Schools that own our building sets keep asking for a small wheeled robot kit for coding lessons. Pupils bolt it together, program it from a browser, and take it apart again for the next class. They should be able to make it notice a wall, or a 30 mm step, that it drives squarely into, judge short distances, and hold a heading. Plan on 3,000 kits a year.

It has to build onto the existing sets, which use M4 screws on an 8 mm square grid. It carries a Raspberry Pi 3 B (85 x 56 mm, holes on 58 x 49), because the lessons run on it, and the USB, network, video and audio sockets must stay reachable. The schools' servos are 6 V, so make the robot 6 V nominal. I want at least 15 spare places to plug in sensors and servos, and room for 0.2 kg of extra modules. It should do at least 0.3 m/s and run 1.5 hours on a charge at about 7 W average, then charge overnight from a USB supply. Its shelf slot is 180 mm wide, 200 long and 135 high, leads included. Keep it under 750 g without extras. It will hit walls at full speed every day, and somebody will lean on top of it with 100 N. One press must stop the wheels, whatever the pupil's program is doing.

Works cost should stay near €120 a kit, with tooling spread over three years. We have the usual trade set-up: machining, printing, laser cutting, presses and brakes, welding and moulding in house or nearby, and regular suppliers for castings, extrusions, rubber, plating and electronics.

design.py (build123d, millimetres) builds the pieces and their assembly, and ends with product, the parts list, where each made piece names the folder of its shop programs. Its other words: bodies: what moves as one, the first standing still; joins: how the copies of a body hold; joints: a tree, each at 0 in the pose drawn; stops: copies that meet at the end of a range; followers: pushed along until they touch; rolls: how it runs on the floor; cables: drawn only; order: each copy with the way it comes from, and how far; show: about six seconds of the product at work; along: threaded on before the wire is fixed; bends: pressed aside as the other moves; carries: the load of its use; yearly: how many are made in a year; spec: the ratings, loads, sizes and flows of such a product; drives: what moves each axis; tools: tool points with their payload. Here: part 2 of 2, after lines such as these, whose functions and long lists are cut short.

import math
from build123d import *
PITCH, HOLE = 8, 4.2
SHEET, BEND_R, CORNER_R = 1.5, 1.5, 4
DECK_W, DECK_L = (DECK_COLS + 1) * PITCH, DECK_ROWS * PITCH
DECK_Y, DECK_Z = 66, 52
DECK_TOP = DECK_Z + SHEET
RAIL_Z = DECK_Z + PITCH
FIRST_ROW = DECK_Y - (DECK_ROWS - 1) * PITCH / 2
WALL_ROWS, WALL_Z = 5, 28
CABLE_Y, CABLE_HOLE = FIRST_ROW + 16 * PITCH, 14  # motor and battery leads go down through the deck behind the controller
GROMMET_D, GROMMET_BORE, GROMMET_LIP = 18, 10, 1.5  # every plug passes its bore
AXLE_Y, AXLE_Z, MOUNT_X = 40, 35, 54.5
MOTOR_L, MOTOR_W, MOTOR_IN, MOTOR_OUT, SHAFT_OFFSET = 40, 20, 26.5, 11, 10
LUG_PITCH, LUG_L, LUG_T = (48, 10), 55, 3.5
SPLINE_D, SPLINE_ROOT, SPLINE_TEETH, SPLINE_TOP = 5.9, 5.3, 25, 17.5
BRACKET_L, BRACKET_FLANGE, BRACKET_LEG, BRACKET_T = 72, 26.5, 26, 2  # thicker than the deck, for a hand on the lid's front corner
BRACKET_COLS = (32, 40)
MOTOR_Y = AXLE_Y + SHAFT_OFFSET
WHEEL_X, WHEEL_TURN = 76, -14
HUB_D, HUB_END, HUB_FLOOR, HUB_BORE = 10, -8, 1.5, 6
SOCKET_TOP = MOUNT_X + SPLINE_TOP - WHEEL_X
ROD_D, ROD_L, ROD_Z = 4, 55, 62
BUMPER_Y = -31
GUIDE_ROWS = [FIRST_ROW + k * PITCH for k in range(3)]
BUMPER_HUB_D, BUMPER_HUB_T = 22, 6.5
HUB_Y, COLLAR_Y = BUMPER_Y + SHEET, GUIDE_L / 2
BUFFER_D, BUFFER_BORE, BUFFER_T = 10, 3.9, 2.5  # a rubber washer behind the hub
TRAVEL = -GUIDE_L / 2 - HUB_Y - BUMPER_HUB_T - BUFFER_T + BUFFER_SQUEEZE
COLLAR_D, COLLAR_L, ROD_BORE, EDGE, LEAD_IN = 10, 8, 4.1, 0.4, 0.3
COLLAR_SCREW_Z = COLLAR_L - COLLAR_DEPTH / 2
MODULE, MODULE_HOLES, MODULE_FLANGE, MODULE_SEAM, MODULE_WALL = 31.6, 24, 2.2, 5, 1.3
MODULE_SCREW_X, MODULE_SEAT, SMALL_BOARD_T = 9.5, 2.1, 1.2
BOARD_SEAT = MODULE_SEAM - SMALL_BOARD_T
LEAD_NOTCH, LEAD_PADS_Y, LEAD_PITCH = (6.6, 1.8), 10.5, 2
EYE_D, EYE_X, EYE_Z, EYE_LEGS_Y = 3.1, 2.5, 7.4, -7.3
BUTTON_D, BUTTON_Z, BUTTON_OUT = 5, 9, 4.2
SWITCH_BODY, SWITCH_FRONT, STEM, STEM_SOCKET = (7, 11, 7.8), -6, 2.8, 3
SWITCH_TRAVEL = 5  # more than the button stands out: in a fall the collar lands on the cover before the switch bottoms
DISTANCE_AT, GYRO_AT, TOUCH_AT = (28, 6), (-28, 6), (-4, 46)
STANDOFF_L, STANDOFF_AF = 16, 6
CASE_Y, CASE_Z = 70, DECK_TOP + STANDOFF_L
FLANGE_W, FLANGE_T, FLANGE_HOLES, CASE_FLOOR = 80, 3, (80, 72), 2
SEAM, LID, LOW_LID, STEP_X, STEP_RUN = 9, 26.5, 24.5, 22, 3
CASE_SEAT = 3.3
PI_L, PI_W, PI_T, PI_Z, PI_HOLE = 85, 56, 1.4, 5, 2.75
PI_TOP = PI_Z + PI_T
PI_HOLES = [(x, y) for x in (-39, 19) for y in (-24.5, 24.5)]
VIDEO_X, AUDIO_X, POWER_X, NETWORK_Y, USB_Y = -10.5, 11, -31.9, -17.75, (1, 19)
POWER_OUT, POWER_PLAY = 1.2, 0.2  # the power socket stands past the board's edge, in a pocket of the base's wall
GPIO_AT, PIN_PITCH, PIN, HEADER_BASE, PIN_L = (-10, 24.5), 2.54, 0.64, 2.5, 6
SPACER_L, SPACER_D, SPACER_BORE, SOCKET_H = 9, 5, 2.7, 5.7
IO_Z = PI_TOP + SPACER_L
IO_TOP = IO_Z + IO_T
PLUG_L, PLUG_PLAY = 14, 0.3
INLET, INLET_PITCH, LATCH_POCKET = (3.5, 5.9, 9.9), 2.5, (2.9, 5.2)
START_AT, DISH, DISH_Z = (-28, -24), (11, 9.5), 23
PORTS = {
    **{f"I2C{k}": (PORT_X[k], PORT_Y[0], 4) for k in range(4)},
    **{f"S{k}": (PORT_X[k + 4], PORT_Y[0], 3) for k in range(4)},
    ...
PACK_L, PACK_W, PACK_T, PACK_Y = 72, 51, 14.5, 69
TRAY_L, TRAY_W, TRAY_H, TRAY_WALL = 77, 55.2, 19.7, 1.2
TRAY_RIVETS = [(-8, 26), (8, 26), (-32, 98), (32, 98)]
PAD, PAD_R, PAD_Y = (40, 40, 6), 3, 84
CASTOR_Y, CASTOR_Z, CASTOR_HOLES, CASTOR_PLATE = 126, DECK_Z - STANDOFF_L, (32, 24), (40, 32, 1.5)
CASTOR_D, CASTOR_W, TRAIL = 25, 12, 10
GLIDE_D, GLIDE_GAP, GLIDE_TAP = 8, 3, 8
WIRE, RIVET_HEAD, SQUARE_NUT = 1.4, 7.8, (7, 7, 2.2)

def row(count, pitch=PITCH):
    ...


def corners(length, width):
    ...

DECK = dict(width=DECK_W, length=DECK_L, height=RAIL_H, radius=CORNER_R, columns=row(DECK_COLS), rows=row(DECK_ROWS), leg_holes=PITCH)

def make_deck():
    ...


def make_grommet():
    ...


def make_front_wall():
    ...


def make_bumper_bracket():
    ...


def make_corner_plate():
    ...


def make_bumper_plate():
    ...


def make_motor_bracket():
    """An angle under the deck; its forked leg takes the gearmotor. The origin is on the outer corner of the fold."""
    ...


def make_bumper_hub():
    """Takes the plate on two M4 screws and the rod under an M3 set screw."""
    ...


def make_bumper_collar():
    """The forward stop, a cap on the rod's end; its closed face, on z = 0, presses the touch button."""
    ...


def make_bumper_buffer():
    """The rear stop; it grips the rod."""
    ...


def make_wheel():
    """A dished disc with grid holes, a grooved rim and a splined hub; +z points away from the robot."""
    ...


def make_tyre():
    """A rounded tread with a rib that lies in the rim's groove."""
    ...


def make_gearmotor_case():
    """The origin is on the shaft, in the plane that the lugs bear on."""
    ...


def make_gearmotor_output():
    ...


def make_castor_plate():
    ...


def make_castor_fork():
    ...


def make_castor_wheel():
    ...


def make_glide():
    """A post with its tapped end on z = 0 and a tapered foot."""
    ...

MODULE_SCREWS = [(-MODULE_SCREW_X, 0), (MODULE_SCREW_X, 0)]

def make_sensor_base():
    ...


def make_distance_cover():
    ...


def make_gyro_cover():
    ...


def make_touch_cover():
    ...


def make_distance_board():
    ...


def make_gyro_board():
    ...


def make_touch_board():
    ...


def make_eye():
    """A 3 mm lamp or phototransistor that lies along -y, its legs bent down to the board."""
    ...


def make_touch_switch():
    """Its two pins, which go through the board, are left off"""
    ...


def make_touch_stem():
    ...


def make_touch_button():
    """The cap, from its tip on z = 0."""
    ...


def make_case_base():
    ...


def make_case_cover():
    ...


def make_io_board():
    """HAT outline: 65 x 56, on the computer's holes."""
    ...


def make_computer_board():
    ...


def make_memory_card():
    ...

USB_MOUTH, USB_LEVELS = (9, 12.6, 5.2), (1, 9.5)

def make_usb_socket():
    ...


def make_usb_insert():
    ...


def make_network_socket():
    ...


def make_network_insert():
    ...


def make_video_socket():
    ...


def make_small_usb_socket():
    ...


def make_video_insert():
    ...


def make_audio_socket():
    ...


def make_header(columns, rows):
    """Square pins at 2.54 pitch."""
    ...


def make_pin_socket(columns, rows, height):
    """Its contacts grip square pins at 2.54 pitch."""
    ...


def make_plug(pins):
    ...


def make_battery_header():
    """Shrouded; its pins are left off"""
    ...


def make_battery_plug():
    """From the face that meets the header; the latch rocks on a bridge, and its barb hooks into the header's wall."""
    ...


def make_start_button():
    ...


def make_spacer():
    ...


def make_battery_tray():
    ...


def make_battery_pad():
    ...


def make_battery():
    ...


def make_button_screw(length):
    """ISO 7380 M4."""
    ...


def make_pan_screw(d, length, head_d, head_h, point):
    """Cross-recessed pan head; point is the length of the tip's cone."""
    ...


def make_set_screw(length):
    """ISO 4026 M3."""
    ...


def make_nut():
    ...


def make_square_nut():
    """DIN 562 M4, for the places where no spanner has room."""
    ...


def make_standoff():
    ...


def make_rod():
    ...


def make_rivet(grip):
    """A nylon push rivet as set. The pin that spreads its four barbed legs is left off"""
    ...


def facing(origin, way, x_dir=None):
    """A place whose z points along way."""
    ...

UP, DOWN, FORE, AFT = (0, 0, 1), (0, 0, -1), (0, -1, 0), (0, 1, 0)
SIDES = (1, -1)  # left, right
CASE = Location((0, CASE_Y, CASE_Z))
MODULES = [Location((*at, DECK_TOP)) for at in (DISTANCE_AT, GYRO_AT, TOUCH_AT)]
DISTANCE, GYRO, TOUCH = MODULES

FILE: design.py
CASTOR = Location((0, CASTOR_Y, CASTOR_Z))
DRIVES = [facing((s * MOUNT_X, AXLE_Y, AXLE_Z), (s, 0, 0)) for s in SIDES]
WHEELS = [facing((s * WHEEL_X, AXLE_Y, AXLE_Z), (s, 0, 0)) * Rot(0, 0, WHEEL_TURN) for s in SIDES]
CORNER_SCREWS = [(s, FIRST_ROW + k * PITCH) for s in SIDES for k in (0, 2)]
WALL_RIVETS = [(s, WALL_Z + k * PITCH) for s in SIDES for k in (2, 0)]
BRACKET_SCREWS = [(s * BRACKET_COLS[0], MOTOR_Y + k * PITCH) for s in SIDES for k in (-3, 3)]
MOTOR_SCREWS = [place * Pos(SHAFT_OFFSET + x, y) for place in DRIVES for x, y in corners(*LUG_PITCH)]
GUIDE_SCREWS = [(PITCH, GUIDE_ROWS[2]), (-PITCH, GUIDE_ROWS[0]), (0, GUIDE_ROWS[0])]  # the two in the front row hold the web down in a knock
CASE_POSTS = [(x, CASE_Y + y) for x, y in corners(*FLANGE_HOLES)]
CASTOR_POSTS = [(x, CASTOR_Y + y) for x, y in corners(*CASTOR_HOLES)]
GLIDE_POSTS = [(s * DECK["columns"][-1], DECK_Y + DECK["rows"][-1]) for s in SIDES]
MODULE_RIVETS = [(at[0] + i * MODULE_HOLES / 2, at[1] + j * MODULE_HOLES / 2) for at, used in
                 ((DISTANCE_AT, ((1, -1), (-1, -1), (-1, 1))), (GYRO_AT, ((-1, -1), (1, 1))), (TOUCH_AT, ((1, -1), (-1, 1)))) for i, j in used]
PORT_FACE = PI_L / 2 + 2


def port(name, height=0.0):
    return CASE * Pos(*PORTS[name][:2], IO_TOP + height)


def lead(colours, name, way, module=None):
    """A flat lead from its plug along way: (point, heading, direction across the lead). It ends there, or goes on through a module's notch to its pads."""
    wires = []
    for colour, at_plug, flat, pad in zip(colours, *(row(len(colours), pitch) for pitch in (PIN_PITCH, WIRE, LEAD_PITCH))):
        points = [(port(name, HEADER_BASE + PLUG_L).position + Vector(0, at_plug, 0), UP)]
        points += [(Vector(p) + Vector(across).normalized() * flat, heading) for p, heading, across in way]
        if module:
            hand, seam = math.copysign(1, way[-1][2][0]), module.position + Vector(0, 0, MODULE_SEAM)
            points += [(seam + Vector(hand * flat, MODULE / 2 + 1, LEAD_NOTCH[1] / 2), FORE), (seam + Vector(hand * pad, LEAD_PADS_Y, WIRE / 2), FORE)]
        wires.append({"d": WIRE, "finish": f"{colour} plastic", "through": [["frame", list(p), list(heading)] for p, heading in points]})
    return wires


def through_deck(x, y):
    """Down through the grommet, this far from its middle"""
    return [((x, CABLE_Y + y, z), DOWN, (1, 0, 0)) for z in (DECK_TOP + 3, DECK_Z - 2)]


def into_motor(side):
    """Out between the castor's standoffs, and forward beside the battery tray"""
    x, upright = side * (MOUNT_X - MOTOR_IN + 4), (0, 0, side)
    return [*through_deck(side * 2, 1.5), ((side * 10, CABLE_Y + 2, DECK_Z - 10), (side, 0, 0), upright), ((side * 24, CABLE_Y + 1, DECK_Z - 10), (side, -0.3, 0), upright),
            ((x + side * 2, PACK_Y + TRAY_L / 2, DECK_Z - 12), (0, -1, -0.1), upright), ((x, MOTOR_Y + MOTOR_L / 2 + 8, AXLE_Z), FORE, upright), ((x, MOTOR_Y + MOTOR_L / 2, AXLE_Z), FORE, upright)]


if __name__ == "__main__":
    corner_plate, motor_bracket, wheel, tyre = make_corner_plate(), make_motor_bracket(), make_wheel(), make_tyre()
    motor_case, motor_output, sensor_base, eye = make_gearmotor_case(), make_gearmotor_output(), make_sensor_base(), make_eye()
    screw, long_screw, nut, standoff, spacer = make_button_screw(8), make_button_screw(16), make_nut(), make_standoff(), make_spacer()
    wheel_screw, module_screw, case_screw = make_pan_screw(3, 6, 5.6, 2.4, 0.36), make_pan_screw(2.2, 8, 4.2, 1.83, 1.76), make_pan_screw(2.2, 19, 4.2, 1.83, 1.76)
    square_nut, short_rivet, module_rivet, glide = make_square_nut(), make_rivet(2 * SHEET), make_rivet(MODULE_FLANGE + SHEET), make_glide()
    usb_socket, usb_insert, small_usb = make_usb_socket(), make_usb_insert(), make_small_usb_socket()
    header2, header3, plug2, plug3 = make_header(1, 2), make_header(1, 3), make_plug(2), make_plug(3)
    assembly = Compound(children=[
        Location((0, DECK_Y, DECK_Z)) * make_deck(),  # Deck-1
        Location((0, CABLE_Y, DECK_Z)) * make_grommet(),  # Grommet-1
        facing((0, FIRST_ROW + PITCH, WALL_Z), FORE) * make_front_wall(),  # Front wall-1
        *[facing((s * DECK_W / 2, FIRST_ROW + PITCH, RAIL_Z - 2 * PITCH), (s, 0, 0)) * corner_plate for s in SIDES],  # Corner plate
        *[facing((s * (DECK_W / 2 + SHEET), y, RAIL_Z), (s, 0, 0)) * screw for s, y in CORNER_SCREWS],  # Corner screw
        *[facing((s * (DECK_W / 2 - SHEET), y, RAIL_Z), (-s, 0, 0)) * nut for s, y in CORNER_SCREWS],  # Corner nut
        *[facing((s * (DECK_W / 2 + SHEET), FIRST_ROW, z), (s, 0, 0)) * short_rivet for s, z in WALL_RIVETS],  # Wall rivet
        *[Location((s * MOUNT_X, MOTOR_Y, DECK_Z), (0, 0, 90 - 90 * s)) * motor_bracket for s in SIDES],  # Motor bracket
        *[Location((x, y, DECK_TOP)) * screw for x, y in BRACKET_SCREWS],  # Bracket screw
        *[facing((x, y, DECK_Z - BRACKET_T), DOWN, (0, 1, 0)) * nut for x, y in BRACKET_SCREWS],  # Bracket nut
        *[place * motor_case for place in DRIVES],  # Gearmotor case
        *[place * Rot(0, 0, WHEEL_TURN) * motor_output for place in DRIVES],  # Gearmotor output
        *[place * Pos(0, 0, LUG_T) * screw for place in MOTOR_SCREWS],  # Motor screw
        *[place * facing((0, 0, -BRACKET_T), DOWN, (0, 1, 0)) * square_nut for place in MOTOR_SCREWS],  # Motor nut
        *[place * wheel for place in WHEELS],  # Wheel
        *[place * tyre for place in WHEELS],  # Tyre
        *[place * Pos(0, 0, SOCKET_TOP + HUB_FLOOR) * wheel_screw for place in WHEELS],  # Wheel screw
        *[Location((x, y, CASTOR_Z)) * standoff for x, y in CASTOR_POSTS],  # Castor standoff
        *[Location((x, y, DECK_TOP)) * screw for x, y in CASTOR_POSTS],  # Castor deck screw
        *[facing((x, y, CASTOR_Z - CASTOR_PLATE[2]), DOWN) * screw for x, y in CASTOR_POSTS],  # Castor screw
        CASTOR * make_castor_plate(),  # Castor plate-1
        CASTOR * make_castor_fork(),  # Castor fork-1
        facing((0, CASTOR_Y + TRAIL, CASTOR_D / 2), (1, 0, 0)) * make_castor_wheel(),  # Castor wheel-1
        *[facing((x, y, DECK_Z), DOWN) * glide for x, y in GLIDE_POSTS],  # Glide
        *[Location((x, y, DECK_TOP)) * screw for x, y in GLIDE_POSTS],  # Glide screw
        Location((0, 0, DECK_TOP), (0, 0, 90)) * make_bumper_bracket(),  # Bumper bracket-1
        *[Location((x, y, DECK_TOP + SHEET)) * screw for x, y in GUIDE_SCREWS],  # Guide screw
        *[facing((x, y, DECK_Z), DOWN, (0, 1, 0)) * nut for x, y in GUIDE_SCREWS[:2]],  # Guide nut
        facing((*GUIDE_SCREWS[2], DECK_Z), DOWN) * square_nut,  # Guide square nut-1
        facing((0, BUMPER_Y, ROD_Z), AFT) * make_rod(),  # Bumper rod-1
        facing((0, HUB_Y, ROD_Z), AFT) * make_bumper_hub(),  # Bumper hub-1
        Location((0, HUB_Y + BUMPER_HUB_T / 2, ROD_Z + ROD_D / 2 + 8)) * make_set_screw(8),  # Hub set screw-1
        facing((0, HUB_Y + BUMPER_HUB_T, ROD_Z), AFT) * make_bumper_buffer(),  # Bumper buffer-1
        facing((0, COLLAR_Y + COLLAR_L, ROD_Z), FORE, (-1, 0, 0)) * make_bumper_collar(),  # Bumper collar-1
        Location((0, COLLAR_Y + COLLAR_L - COLLAR_SCREW_Z, ROD_Z + ROD_D / 2 + 3)) * make_set_screw(3),  # Collar set screw-1
        facing((0, HUB_Y, ROD_Z), FORE) * make_bumper_plate(),  # Bumper plate-1
        *[facing((s * PITCH, BUMPER_Y, ROD_Z), FORE) * long_screw for s in SIDES],  # Bumper screw
        *[place * sensor_base for place in MODULES],  # Sensor base
        DISTANCE * Pos(0, 0, BOARD_SEAT) * make_distance_board(),  # Distance board-1
        DISTANCE * Pos(EYE_X, EYE_LEGS_Y, MODULE_SEAM) * eye,  # Infrared LED-1
        DISTANCE * Pos(-EYE_X, EYE_LEGS_Y, MODULE_SEAM) * eye,  # Phototransistor-1
        DISTANCE * make_distance_cover(),  # Distance cover-1
        GYRO * Pos(0, 0, BOARD_SEAT) * make_gyro_board(),  # Gyro board-1
        GYRO * make_gyro_cover(),  # Gyro cover-1
        TOUCH * Pos(0, 0, BOARD_SEAT) * make_touch_board(),  # Touch board-1
        TOUCH * Pos(0, SWITCH_FRONT, MODULE_SEAM) * make_touch_switch(),  # Touch switch-1
        TOUCH * Pos(0, SWITCH_FRONT, MODULE_SEAM) * make_touch_stem(),  # Touch stem-1
        TOUCH * facing((0, -MODULE / 2 - BUTTON_OUT, BUTTON_Z), AFT) * make_touch_button(),  # Touch button-1
        TOUCH * make_touch_cover(),  # Touch cover-1
        *[place * facing((x, y, MODULE_SEAT), DOWN) * module_screw for place in MODULES for x, y in MODULE_SCREWS],  # Module screw
        *[Location((x, y, DECK_TOP + MODULE_FLANGE)) * module_rivet for x, y in MODULE_RIVETS],  # Module rivet
        Location((0, PACK_Y, DECK_Z)) * make_battery_tray(),  # Battery tray-1
        Location((0, PACK_Y, DECK_Z - TRAY_H + TRAY_WALL)) * make_battery(),  # Battery-1
        Location((0, PAD_Y, DECK_Z - PAD[2])) * make_battery_pad(),  # Battery pad-1
        *[facing((x, y, DECK_Z - SHEET), DOWN) * short_rivet for x, y in TRAY_RIVETS],  # Tray rivet
        *[Location((x, y, DECK_TOP)) * standoff for x, y in CASE_POSTS],  # Controller standoff
        *[facing((x, y, DECK_Z - BRACKET_T * (y < CASE_Y)), DOWN) * screw for x, y in CASE_POSTS],  # Standoff screw
        *[Location((x, y, CASE_Z + FLANGE_T)) * screw for x, y in CASE_POSTS],  # Controller screw
        CASE * make_case_base(),  # Case base-1
        CASE * Pos(0, 0, PI_Z) * make_computer_board(),  # Computer board-1
        *[CASE * Pos(PORT_FACE, y, PI_TOP) * usb_socket for y in USB_Y],  # USB socket
        *[CASE * Pos(PORT_FACE, y, PI_TOP + z) * usb_insert for y in USB_Y for z in USB_LEVELS],  # USB insert
        CASE * Pos(PORT_FACE, NETWORK_Y, PI_TOP) * make_network_socket(),  # Network socket-1
        CASE * Pos(PORT_FACE, NETWORK_Y, PI_TOP + 0.5) * make_network_insert(),  # Network insert-1
        CASE * Pos(VIDEO_X, -PI_W / 2 - 1.5, PI_TOP) * make_video_socket(),  # Video socket-1
        CASE * Pos(VIDEO_X, -PI_W / 2 - 1.5, PI_TOP) * make_video_insert(),  # Video insert-1
        CASE * Pos(AUDIO_X, -PI_W / 2, PI_TOP) * make_audio_socket(),  # Audio socket-1
        CASE * Pos(POWER_X, -PI_W / 2 - POWER_OUT, PI_TOP) * small_usb,  # Power socket-1
        CASE * Pos(*GPIO_AT, PI_TOP) * make_header(20, 2),  # Computer header-1
        CASE * Pos(-PI_L / 2 + 13, 0, PI_Z - 0.2) * make_memory_card(),  # Memory card-1
        *[CASE * Pos(x, y, PI_TOP) * spacer for x, y in PI_HOLES],  # Board spacer
        CASE * Pos(0, 0, IO_Z) * make_io_board(),  # IO board-1
        CASE * Pos(*GPIO_AT, IO_Z - SOCKET_H) * make_pin_socket(20, 2, SOCKET_H),  # Board socket-1
        CASE * Pos(*START_AT, IO_TOP) * make_start_button(),  # Start button-1
        port("I2C0") * make_header(1, 4),  # Four pin header-1
        *[port(name) * header3 for name in ("D0", "A0")],  # Three pin header
        *[port(name) * header2 for name in ("M0", "M1")],  # Two pin header
        port("BAT") * make_battery_header(),  # Battery header-1
        CASE * make_case_cover(),  # Case cover-1
        *[CASE * facing((x, y, CASE_SEAT), DOWN) * case_screw for x, y in PI_HOLES],  # Case screw
        port("I2C0", HEADER_BASE) * make_plug(4),  # Four pin plug-1
        *[port(name, HEADER_BASE) * plug3 for name in ("D0", "A0")],  # Three pin plug
        *[port(name, HEADER_BASE) * plug2 for name in ("M0", "M1")],  # Two pin plug
        port("BAT", INLET[2]) * make_battery_plug(),  # Battery plug-1
    ])


def copies(name, *numbers):
    return [f"{name}-{k}" for k in numbers]


def first(count, name):
    return copies(name, *range(1, count + 1))


def made(name, material, finish):
    return {name: {"folder": name.lower().replace(" ", "_"), "material": material, "finish": finish}}


def put(what, way=None, travel=20):
    return {"put": what if isinstance(what, list) else [what], **({"from": list(way), "travel": travel} if way else {})}


def female(d, pitch, start, end):
    return [{"male": False, "d": d, "pitch": pitch, "from": [0, 0, start], "to": [0, 0, end]}]


def rivet(grip, colour):
    return {"bought": f"nylon push rivet, removable, for a 4.2 hole, grip {grip:g}", "material": "PA6", "finish": f"{colour} plastic", "flexible": True, "grams": 0.15}


def module_steps(number, name, parts):
    """A sensor module is closed aside: board on the base, cover on, two screws from below."""
    return [put(f"Sensor base-{number}"), put(f"{name} board-1", UP), *[put(part, UP) for part in parts], put(f"{name} cover-1", UP), put(copies("Module screw", 2 * number - 1, 2 * number), DOWN)]


def side_steps(k, way):
    """Corner plate of one side; k is 1 on the left and 2 on the right."""
    inward = (-way[0], 0, 0)
    return [put(f"Corner plate-{k}", way), put(copies("Corner screw", 2 * k - 1, 2 * k), way), put(copies("Corner nut", 2 * k - 1, 2 * k), inward, 8)]


def drive_steps(k, way):
    """The gearmotor's case lies beside a side of each square nut and keeps it from turning."""
    four = range(4 * k - 3, 4 * k + 1)
    return [put([f"Gearmotor case-{k}", f"Gearmotor output-{k}"], way, 40), put(copies("Motor screw", *four), way), put(copies("Motor nut", *four), (-way[0], 0, 0), 8)]


def wheel_steps(k, way):
    return [{"group": f"wheel {k}", "steps": [put(f"Wheel-{k}"), put(f"Tyre-{k}", way)]}, put(f"@wheel {k}", way), put(f"Wheel screw-{k}", way)]


LEFT, RIGHT = (1, 0, 0), (-1, 0, 0)
SHEET_ALLOY, BRIGHT = "aluminium 5052-H32", "aluminium"
BUMPER_ALLOY = "aluminium 7075-T6"  # the plate is flat and takes the knocks
COMPUTER, GEARMOTOR = "Raspberry Pi 3 Model B computer 5 V", "DC gearmotor 6 V 100 rpm 1.1 A stall, standard servo case"
CASTOR_UNIT, SWITCH_UNIT = "swivel castor 25 mm with ball race, plate 40 x 32", "momentary push switch with return spring, right angle, 5 mm travel, closes at 1.2 mm, 1 N, 30 V 0.1 A"
M4_SCREW, M4_NUT = {"bought": "ISO7380 M4x8 with nylon locking patch", "finish": "zinc steel"}, {"bought": "ISO4032 M4", "finish": "zinc steel"}
M4_SQUARE_NUT = {"bought": "square nut DIN 562 M4", "material": "steel", "finish": "zinc steel", "grams": 0.65, "threads": female(4, 0.7, 0, SQUARE_NUT[2])}
STANDOFF = {"bought": "hexagon standoff M4 x 16, 6 across flats, tapped through", "material": "brass", "finish": "nickel", "grams": 2.6, "threads": female(4, 0.7, 0, STANDOFF_L)}
COMPUTER_PARTS = ["Computer board-1", *first(2, "USB socket"), *first(4, "USB insert"), "Network socket-1", "Network insert-1", "Video socket-1", "Video insert-1", "Audio socket-1", "Power socket-1", "Computer header-1"]
# The six headers in use are pieces; the other 21 are soldered with the board's parts
HEADERS = ["Four pin header-1", *first(2, "Three pin header"), *first(2, "Two pin header"), "Battery header-1"]
PLUGS = ["Four pin plug-1", *first(2, "Three pin plug"), *first(2, "Two pin plug"), "Battery plug-1"]
ACROSS = (1, 0, 0)

product = {
    "name": "Two-wheeled classroom robot",
    "yearly": 3000,
    "pieces": {
        **made("Deck", SHEET_ALLOY, BRIGHT),
        **made("Front wall", SHEET_ALLOY, BRIGHT),
        **made("Corner plate", SHEET_ALLOY, BRIGHT),
        **made("Motor bracket", SHEET_ALLOY, BRIGHT),
        **made("Bumper plate", BUMPER_ALLOY, BRIGHT),
        **made("Bumper bracket", SHEET_ALLOY, BRIGHT),
        "Bumper hub": {"folder": "bumper_hub", "material": "aluminium 6061-T6", "finish": BRIGHT, "threads": [
            *[{"male": False, "d": 4, "pitch": 0.7, "from": [s * PITCH, 0, 0], "to": [s * PITCH, 0, BUMPER_HUB_T]} for s in SIDES],
            {"male": False, "d": 3, "pitch": 0.5, "from": [0, -BUMPER_HUB_D / 2, BUMPER_HUB_T / 2], "to": [0, -ROD_D / 2, BUMPER_HUB_T / 2]}]},
        **made("Bumper collar", "aluminium 6061-T6", BRIGHT),
        "Glide": {"folder": "glide", "material": "PA6", "finish": "black plastic", "threads": female(4, 0.7, 0, GLIDE_TAP)},
        **made("Wheel", "ABS", "#2c3c66 plastic"),
        **made("Tyre", "rubber NR", "black rubber"),
        **made("Sensor base", "ABS", "black plastic"),
        **made("Distance cover", "ABS", "black plastic"),
        **made("Gyro cover", "PC", "#dcdde0 plastic"),
        **made("Touch cover", "PC", "#dcdde0 plastic"),
        **made("Case base", "ABS", "black plastic"),
        **made("Case cover", "PC", "clear"),  # frosted by the mould's texture
        **made("Battery tray", "ABS", "black plastic"),
        **made("Battery pad", "foam", "black foam"),  # soft self-adhesive polyurethane: about 8 N on the pack
        **made("IO board", "FR4", "green"),
        **made("Distance board", "FR4", "green"),
        **made("Gyro board", "FR4", "green"),
        **made("Touch board", "FR4", "green"),
        "Gearmotor case": {"bought": GEARMOTOR, "finish": "black plastic", "grams": 42},
        "Gearmotor output": {"bought": GEARMOTOR, "material": "brass", "finish": "brass", "grams": 3, "threads": female(3, 0.5, SPLINE_TOP, SPLINE_TOP - 6)},
        "Castor plate": {"bought": CASTOR_UNIT, "material": "steel", "finish": "zinc steel", "grams": 17},
        "Castor fork": {"bought": CASTOR_UNIT, "material": "steel", "finish": "zinc steel", "grams": 13},
        "Castor wheel": {"bought": CASTOR_UNIT, "material": "PP", "finish": "black plastic", "grams": 5},
        "Battery": {"bought": "NiMH battery pack 6 V 2000 mAh, five AA cells, with resettable fuse and AWG 20 lead", "finish": "#23603a plastic", "grams": 140},
        "Computer board": {"bought": COMPUTER, "finish": "#2f7d3c plastic", "grams": 22},
        "USB socket": {"bought": COMPUTER, "finish": "nickel", "grams": 3.5},
        "USB insert": {"bought": COMPUTER, "finish": "black plastic", "grams": 0.4},
        "Network socket": {"bought": COMPUTER, "finish": "nickel", "grams": 4},
        "Network insert": {"bought": COMPUTER, "finish": "black plastic", "grams": 1},
        "Video socket": {"bought": COMPUTER, "finish": "nickel", "grams": 1.5},
        "Video insert": {"bought": COMPUTER, "finish": "black plastic", "grams": 0.3},
        "Audio socket": {"bought": COMPUTER, "finish": "black plastic", "grams": 0.8},
        "Power socket": {"bought": COMPUTER, "finish": "nickel", "grams": 0.3},
        "Computer header": {"bought": COMPUTER, "finish": "black plastic", "grams": 3},
        "Memory card": {"bought": "microSD card 16 GB", "finish": "black plastic", "grams": 0.3},
        "Board socket": {"bought": f"low socket strip 2 x 20, 2.54 pitch, {SOCKET_H} high", "finish": "black plastic", "grams": 2.5},
        "Board spacer": {"bought": f"nylon spacer {SPACER_D} x {SPACER_BORE} x {SPACER_L}", "material": "PA6", "finish": "white plastic", "grams": 0.2},
        "Start button": {"bought": "tactile switch 6 x 6 x 7, 12 V 50 mA", "finish": "black plastic", "grams": 0.3},
        **{f"{word} pin header": {"bought": f"pin header 1 x {pins}, 2.54 pitch, 3 A", "finish": "black plastic", "grams": 0.1 * pins} for word, pins in (("Two", 2), ("Three", 3), ("Four", 4))},
        **{f"{word} pin plug": {"bought": f"keyed crimp plug 1 x {pins}, 2.54 pitch, 3 A", "finish": "black plastic", "grams": 0.15 * pins} for word, pins in (("Two", 2), ("Three", 3), ("Four", 4))},
        "Battery header": {"bought": "Nano-Fit shrouded power header 1 x 2, 2.5 pitch, 8 A", "material": "PA6", "finish": "black plastic", "grams": 0.5},
        "Battery plug": {"bought": "Nano-Fit keyed and latching crimp plug 1 x 2, 2.5 pitch, 8 A", "material": "PA6", "finish": "black plastic", "grams": 0.4},
        "Grommet": {"bought": f"rubber grommet, bore {GROMMET_BORE}, for a {CABLE_HOLE} hole in {SHEET} sheet", "material": "rubber", "finish": "black rubber", "grams": 0.7},
        "Infrared LED": {"bought": "infrared LED 3 mm 940 nm, 1.3 V 0.06 W, legs bent", "finish": "clear", "grams": 0.1},
        "Phototransistor": {"bought": "phototransistor 3 mm 940 nm with daylight filter, SFH309FA, legs bent", "finish": "black plastic", "grams": 0.1},
        "Touch switch": {"bought": SWITCH_UNIT, "finish": "grey plastic", "grams": 1},
        "Touch stem": {"bought": SWITCH_UNIT, "finish": "white plastic", "grams": 0.2},
        "Touch button": {"bought": "round switch cap 5 mm for a 2.8 stem", "material": "ABS", "finish": "#d0303c plastic", "grams": 0.2},
        # Greased (friction 0.15), a push at the plate's foot closes the switch with 1.4 N; the tyres give 2 N or more
        "Bumper rod": {"bought": f"ISO2338 {ROD_D}x{ROD_L} with a film of PTFE grease", "finish": "stainless steel"},
        "Bumper buffer": {"bought": f"rubber washer {BUFFER_BORE} x {BUFFER_D} x {BUFFER_T}, NBR 50 Shore A", "material": "rubber NBR", "finish": "black rubber", "grams": 0.2},
        "Bumper screw": {"bought": "ISO7380 M4x16 with nylon locking patch", "finish": "zinc steel"},
        "Hub set screw": {"bought": "ISO4026 M3x8 with nylon locking patch"},
        "Collar set screw": {"bought": "ISO4026 M3x3 with nylon locking patch"},
        "Wheel screw": {"bought": "ISO7045 M3x6 with nylon locking patch", "finish": "blackened steel"},
        "Module screw": {"bought": "TAPPING 2.2x8"},
        "Case screw": {"bought": "TAPPING 2.2x19"},
        **{f"{use} screw": M4_SCREW for use in ("Corner", "Bracket", "Motor", "Guide", "Castor", "Castor deck", "Glide", "Standoff", "Controller")},
        **{f"{use} nut": M4_NUT for use in ("Corner", "Bracket", "Guide")},
        "Motor nut": M4_SQUARE_NUT,
        "Guide square nut": M4_SQUARE_NUT,  # the nut beside it, tightened first, keeps it from turning
        "Castor standoff": STANDOFF,
        "Controller standoff": STANDOFF,
        "Wall rivet": rivet(2 * SHEET, "black"),
        "Tray rivet": rivet(2 * SHEET, "black"),
        "Module rivet": rivet(MODULE_FLANGE + SHEET, "white"),
    },
    "bodies": {
        "frame": ["Deck-1"],
        "left wheel": ["Gearmotor output-1", "Wheel-1", "Tyre-1", "Wheel screw-1"],
        "right wheel": ["Gearmotor output-2", "Wheel-2", "Tyre-2", "Wheel screw-2"],
        "castor fork": ["Castor fork-1"],
        "castor wheel": ["Castor wheel-1"],
        "bumper": ["Bumper rod-1", "Bumper hub-1", "Hub set screw-1", "Bumper buffer-1", "Bumper collar-1", "Collar set screw-1", "Bumper plate-1", *first(2, "Bumper screw")],
        "button": ["Touch stem-1", "Touch button-1"],
    },
    "joins": [
        *[[name, "Front wall-1", "snap"] for name in first(4, "Wall rivet")],
        ["Grommet-1", "Deck-1", "snap"],
        ["Bumper buffer-1", "Bumper rod-1", "press"],
        *[[name, "Deck-1", "snap"] for name in first(len(MODULE_RIVETS), "Module rivet") + first(4, "Tray rivet")],
        *[[f"Wheel-{k}", f"Gearmotor output-{k}", "press"] for k in (1, 2)],  # pushed on by hand: the spline drives it and the screw holds it
        *[[f"Tyre-{k}", f"Wheel-{k}", "press"] for k in (1, 2)],  # stretched over the rim, its rib in the groove
        ["Battery pad-1", "Deck-1", "glue"],
        ["Infrared LED-1", "Distance board-1", "solder"],
        ["Phototransistor-1", "Distance board-1", "solder"],
        ["Touch switch-1", "Touch board-1", "solder"],
        ["Touch button-1", "Touch stem-1", "press"],
        *[[name, "IO board-1", "solder"] for name in ["Board socket-1", "Start button-1", *HEADERS]],
        # Card, socket and plugs are held by their spring contacts, and pull out by hand
        ["Memory card-1", "Computer board-1", "press"],
        ["Board socket-1", "Computer header-1", "press"],
        *[[plug, header, "snap" if plug == "Battery plug-1" else "press"] for plug, header in zip(PLUGS, HEADERS)],
    ],
    "joints": [
        {"name": "left wheel", "type": "hinge", "on": "frame", "moves": "left wheel", "at": [WHEEL_X, AXLE_Y, AXLE_Z], "axis": [1, 0, 0]},
        {"name": "right wheel", "type": "hinge", "on": "frame", "moves": "right wheel", "at": [-WHEEL_X, AXLE_Y, AXLE_Z], "axis": [1, 0, 0]},
        {"name": "castor swivel", "type": "hinge", "on": "frame", "moves": "castor fork", "at": [0, CASTOR_Y, CASTOR_Z - 5], "axis": [0, 0, 1]},
        {"name": "castor wheel", "type": "hinge", "on": "castor fork", "moves": "castor wheel", "at": [0, CASTOR_Y + TRAIL, CASTOR_D / 2], "axis": [1, 0, 0]},
        {"name": "bumper", "type": "slide", "on": "frame", "moves": "bumper", "at": [0, 0, ROD_Z], "axis": [0, 1, 0], "range": [0, TRAVEL]},
        {"name": "button", "type": "slide", "on": "frame", "moves": "button", "at": [TOUCH_AT[0], TOUCH_AT[1] + SWITCH_FRONT, DECK_TOP + BUTTON_Z], "axis": [0, 1, 0], "range": [0, SWITCH_TRAVEL]},
    ],
    "stops": [
        {"joint": "bumper", "at": 0, "between": ["Bumper collar-1", "Bumper bracket-1"]},
        {"joint": "bumper", "at": TRAVEL, "between": ["Bumper buffer-1", "Bumper bracket-1"]},
    ],
    "bends": [["Bumper buffer-1", "Bumper bracket-1"]],
    # The spring inside the bought switch returns the button and, through the collar, the bumper
    "followers": [{"joint": "button", "between": ["Touch button-1", "Bumper collar-1"], "toward": -1}],
    # 100 rpm on 70 mm tyres gives 0.37 m/s
    "drives": [{"joint": f"{side} wheel", "by": [f"Gearmotor case-{k}", f"Gearmotor output-{k}"], "rated": 0.12, "peak": 0.35, "speed": 600, "brake": False} for k, side in ((1, "left"), (2, "right"))],
    "tools": [{"on": "Deck-1", "at": [0, CASTOR_Y, DECK_TOP], "payload_kg": 0.2}],
    "carries": [{"on": ["Deck-1"], "newtons": 2}],
    "rolls": {"along": [0, -1, 0], "wheels": [["left wheel", "Tyre-1"], ["right wheel", "Tyre-2"], ["castor wheel", "Castor wheel-1"]]},
    # Rails:  VBAT    6 V, from the battery at the 8 A port BAT through the 7 A fuse F1 and main switch Q1: motor driver U3, converter U1, servo fuse F4;
    #                 3.5 A in a reversal, which pulls a 5.6 V pack down to 4.8 V; 7.7 A at 4.2 V for that moment with every rail at its limit
    #         +9V     9 V, 1.9 A, stepped up by U1, which holds it while the pack sags to 3.5 V: converter U4
    #         +5V     5.1 V, 3 A, stepped down by U4: computer (2.5 A), microcontroller U2, stop latch U5, port switch U6
    #         PORT5V  5 V, limited to 0.5 A by U6: sensor ports.  SERVO  6 V, 1.1 A through the resettable fuse F4: servo ports
    #         +3V3    3.3 V, 2 mA, from regulator U8: level shifters; the gyro board has its own regulator, 10 mA
    #         VBUS    5 V, 0.6 A, from a USB charger at the front socket: U7 charges the pack in place overnight, 0.3 A falling to 0.1 A
    # Left motor: bridge B of U3, limited to 1.1 A in a stall or reversal, resettable 0.5 A fuse F3, port M0, red and black pair
    # Right motor, the same: bridge A of U3, fuse F2, port M1, red and black pair
    # U2 works both bridges: it ramps full speed up or down over 0.3 s (0.12 g; the tail lifts at 0.4 g), reads their shunts and ends a stall after 1 s,
    # and stops them if the computer is silent for 0.2 s
    # Distance sensor: analog input of U2, port A0, three wires.  Touch sensor: digital input of U2, port D0, three wires
    # Gyro: the computer's I2C bus behind level shifters and series resistors, port I2C0, four wires
    # The button is start and stop: it turns Q1 on, which U2 then holds, and every press clears latch U5, which cuts both bridges without any software
    # until U2 arms it again; at a long press or a flat pack, U2 shuts the computer down and lets Q1 go
    # There is no brake, encoder or fan
    "cables": [
        *lead(("red", "yellow", "white", "black"), "I2C0", [
            ((1, 64, 108), (0.5, 0.8, 0.3), (-0.5, 0.3, 0.8)), ((18, 95, 113.5), (0.3, 1, 0), (-0.5, 0.2, 0.8)), ((15, 109, 105), (-0.5, 0.4, -0.8), (-1, 0, 0.3)),
            ((2, 114, 88), (-0.5, 0.2, -0.9), (-1, 0, 0.3)), ((-12, 119, 69), (-0.4, 0, -1), (-1, 0, 0.2)), ((-24, 106, 62), (-0.4, -1, 0), (-1, 0.3, 0)),
            ((-31, 75, 66.5), FORE, (-1, 0, 0)), ((-31, 48, 66), (0, -1, -0.1), (-1, 0, 0))], GYRO),
        *lead(("yellow", "red", "black"), "D0", [
            ((0, 74, 110), (0.4, 0.6, 0.6), (0.5, 0.3, -0.8)), ((16, 98, 116.5), (0.4, 1, -0.1), (0.8, -0.2, -0.6)), ((21, 111, 104), (0.2, 0.3, -1), ACROSS),
            ((23, 114, 88), (0.05, 0.2, -1), ACROSS), ((20, 119, 69), (-0.3, 0, -1), ACROSS), ((9, 105, 60), (-0.5, -1, 0), (1, -0.5, 0)), ((TOUCH_AT[0], 76, 60), FORE, ACROSS)], TOUCH),
        *lead(("yellow", "red", "black"), "A0", [
            ((1, 84, 109), (0.5, 0.6, 0.6), (-0.7, 0.7, 0)), ((17, 101, 119), (0.8, 0.6, 0), (-0.6, 0.8, -0.1)), ((33, 112, 107), (0.5, 0.3, -0.8), (-0.8, 0.5, -0.3)),
            ((36, 115, 88), (0, 0.15, -1), (-1, 0, 0)), ((33, 119, 69), (-0.1, 0, -1), (-1, 0, 0)), ((31, 106, 61), FORE, (-1, 0, 0)), ((31, 55, 61), FORE, (-1, 0, 0))], DISTANCE),
        *lead(("red", "black"), "M0", [
            ((-1, 101, 114), (0.2, 1, 0), (0.5, 0, 0.8)), ((10, 113, 94), (0.4, 0.3, -1), ACROSS), ((6, 123.5, 70), (-0.3, 0.15, -1), ACROSS), *into_motor(1)]),
        *lead(("red", "black"), "M1", [
            ((-11, 94, 119.5), (-0.4, 1, 0.2), ACROSS), ((-15, 111, 100), (-0.1, 0.4, -1), ACROSS), ((-7, 123.5, 70), (0.4, 0.15, -1), ACROSS), *into_motor(-1)]),
        *lead(("red", "black"), "BAT", [
            ((-17, 104, 116), (0.6, 0.8, 0), (0.6, -0.4, -0.5)), ((8, 119, 95), (0.5, 0.3, -0.9), ACROSS), ((3, 120, 70), (-0.3, 0, -1), ACROSS), *through_deck(0, -2.5),
            ((0, PACK_Y + TRAY_L / 2 + 5, DECK_Z - 8.5), FORE, ACROSS), ((0, PACK_Y + PACK_L / 2 - 0.7, DECK_Z - 8.5), FORE, ACROSS)]),
    ],
    "order": [
        put("Deck-1"), put("Grommet-1", UP),
        put(first(2, "Motor bracket"), DOWN), put(first(4, "Bracket screw"), UP), put(first(4, "Bracket nut"), DOWN),
        put(first(4, "Controller standoff"), UP), put(first(4, "Standoff screw"), DOWN),
        put(first(4, "Castor standoff"), DOWN), put(first(4, "Castor deck screw"), UP),
        put(first(2, "Glide"), DOWN), put(first(2, "Glide screw"), UP),
        *side_steps(1, LEFT), *side_steps(2, RIGHT),
        put("Front wall-1", FORE), put(copies("Wall rivet", 1, 2), LEFT), put(copies("Wall rivet", 3, 4), RIGHT),
        put("Bumper bracket-1", UP), put(first(2, "Guide screw"), UP), put(first(2, "Guide nut"), DOWN), put("Guide screw-3", UP), put("Guide square nut-1", DOWN),
        put("Bumper collar-1", UP), put("Bumper rod-1", FORE, 60), put("Collar set screw-1", UP),
        put("Bumper buffer-1", FORE), put("Bumper hub-1", FORE), put("Bumper plate-1", FORE), put(first(2, "Bumper screw"), FORE), put("Hub set screw-1", UP),
        {"group": "distance module", "steps": module_steps(1, "Distance", [["Infrared LED-1", "Phototransistor-1"]])}, put("@distance module", UP),
        {"group": "gyro module", "steps": module_steps(2, "Gyro", [])}, put("@gyro module", UP),
        {"group": "touch module", "steps": module_steps(3, "Touch", [["Touch switch-1", "Touch stem-1"]]) + [put("Touch button-1", FORE)]}, put("@touch module", UP),
        put(first(len(MODULE_RIVETS), "Module rivet"), UP),
        *drive_steps(1, LEFT), *drive_steps(2, RIGHT),
        put("Battery pad-1", DOWN),
        {"group": "battery", "steps": [put("Battery tray-1"), put("Battery-1", UP, 25)]}, put("@battery", DOWN, 30), put(first(4, "Tray rivet"), DOWN),
        put(["Castor plate-1", "Castor fork-1", "Castor wheel-1"], DOWN), put(first(4, "Castor screw"), DOWN, 35),
        {"group": "io board", "steps": [put("IO board-1"), put("Board socket-1", DOWN), put(["Start button-1", *HEADERS], UP)]},
        {"group": "controller", "steps": [
            put("Case base-1"), put(COMPUTER_PARTS, UP), put("Memory card-1", RIGHT), put(first(4, "Board spacer"), UP), put("@io board", UP),
            put("Case cover-1", UP, 25), put(first(4, "Case screw"), DOWN, 25)]},
        put("@controller", UP), put(first(4, "Controller screw"), UP),
        *wheel_steps(1, LEFT), *wheel_steps(2, RIGHT),
        put(PLUGS, UP),
    ],
    "show": [
        {"move": {"roll": 220}, "seconds": 1.8},
        {"move": {"bumper": TRAVEL}, "seconds": 0.4},
        {"light": True, "seconds": 0.3},
        {"move": {"bumper": 0}, "seconds": 0.4},
        {"move": {"castor swivel": 180, "roll": 180}, "seconds": 0.8},
        {"move": {"roll": -40}, "seconds": 1.6},
        {"move": {"castor swivel": 360, "roll": 0}, "seconds": 0.8},
    ],
    # Loads: nearly twice the knock of a wall met at full speed, a low ledge met at full speed, a hand leaning on the lid, and both motors stalled
    "spec": {"size": [161, 182, None], "grams": 670, "volts": 6, "watts": 7, "run_hours": 1.5, "loads": [
        {"on": "Bumper plate-1", "newtons": 190, "way": list(AFT), "at": [0, BUMPER_Y, ROD_Z]},
        {"on": "Bumper plate-1", "newtons": 40, "way": list(AFT), "at": [0, BUMPER_Y, ROD_Z - 34]},
        {"on": "Case cover-1", "newtons": 100, "way": list(DOWN), "at": [0, CASE_Y, CASE_Z + LID]},
        *[{"joint": f"{side} wheel", "newton_metres": 0.35} for side in ("left", "right")]]},
}
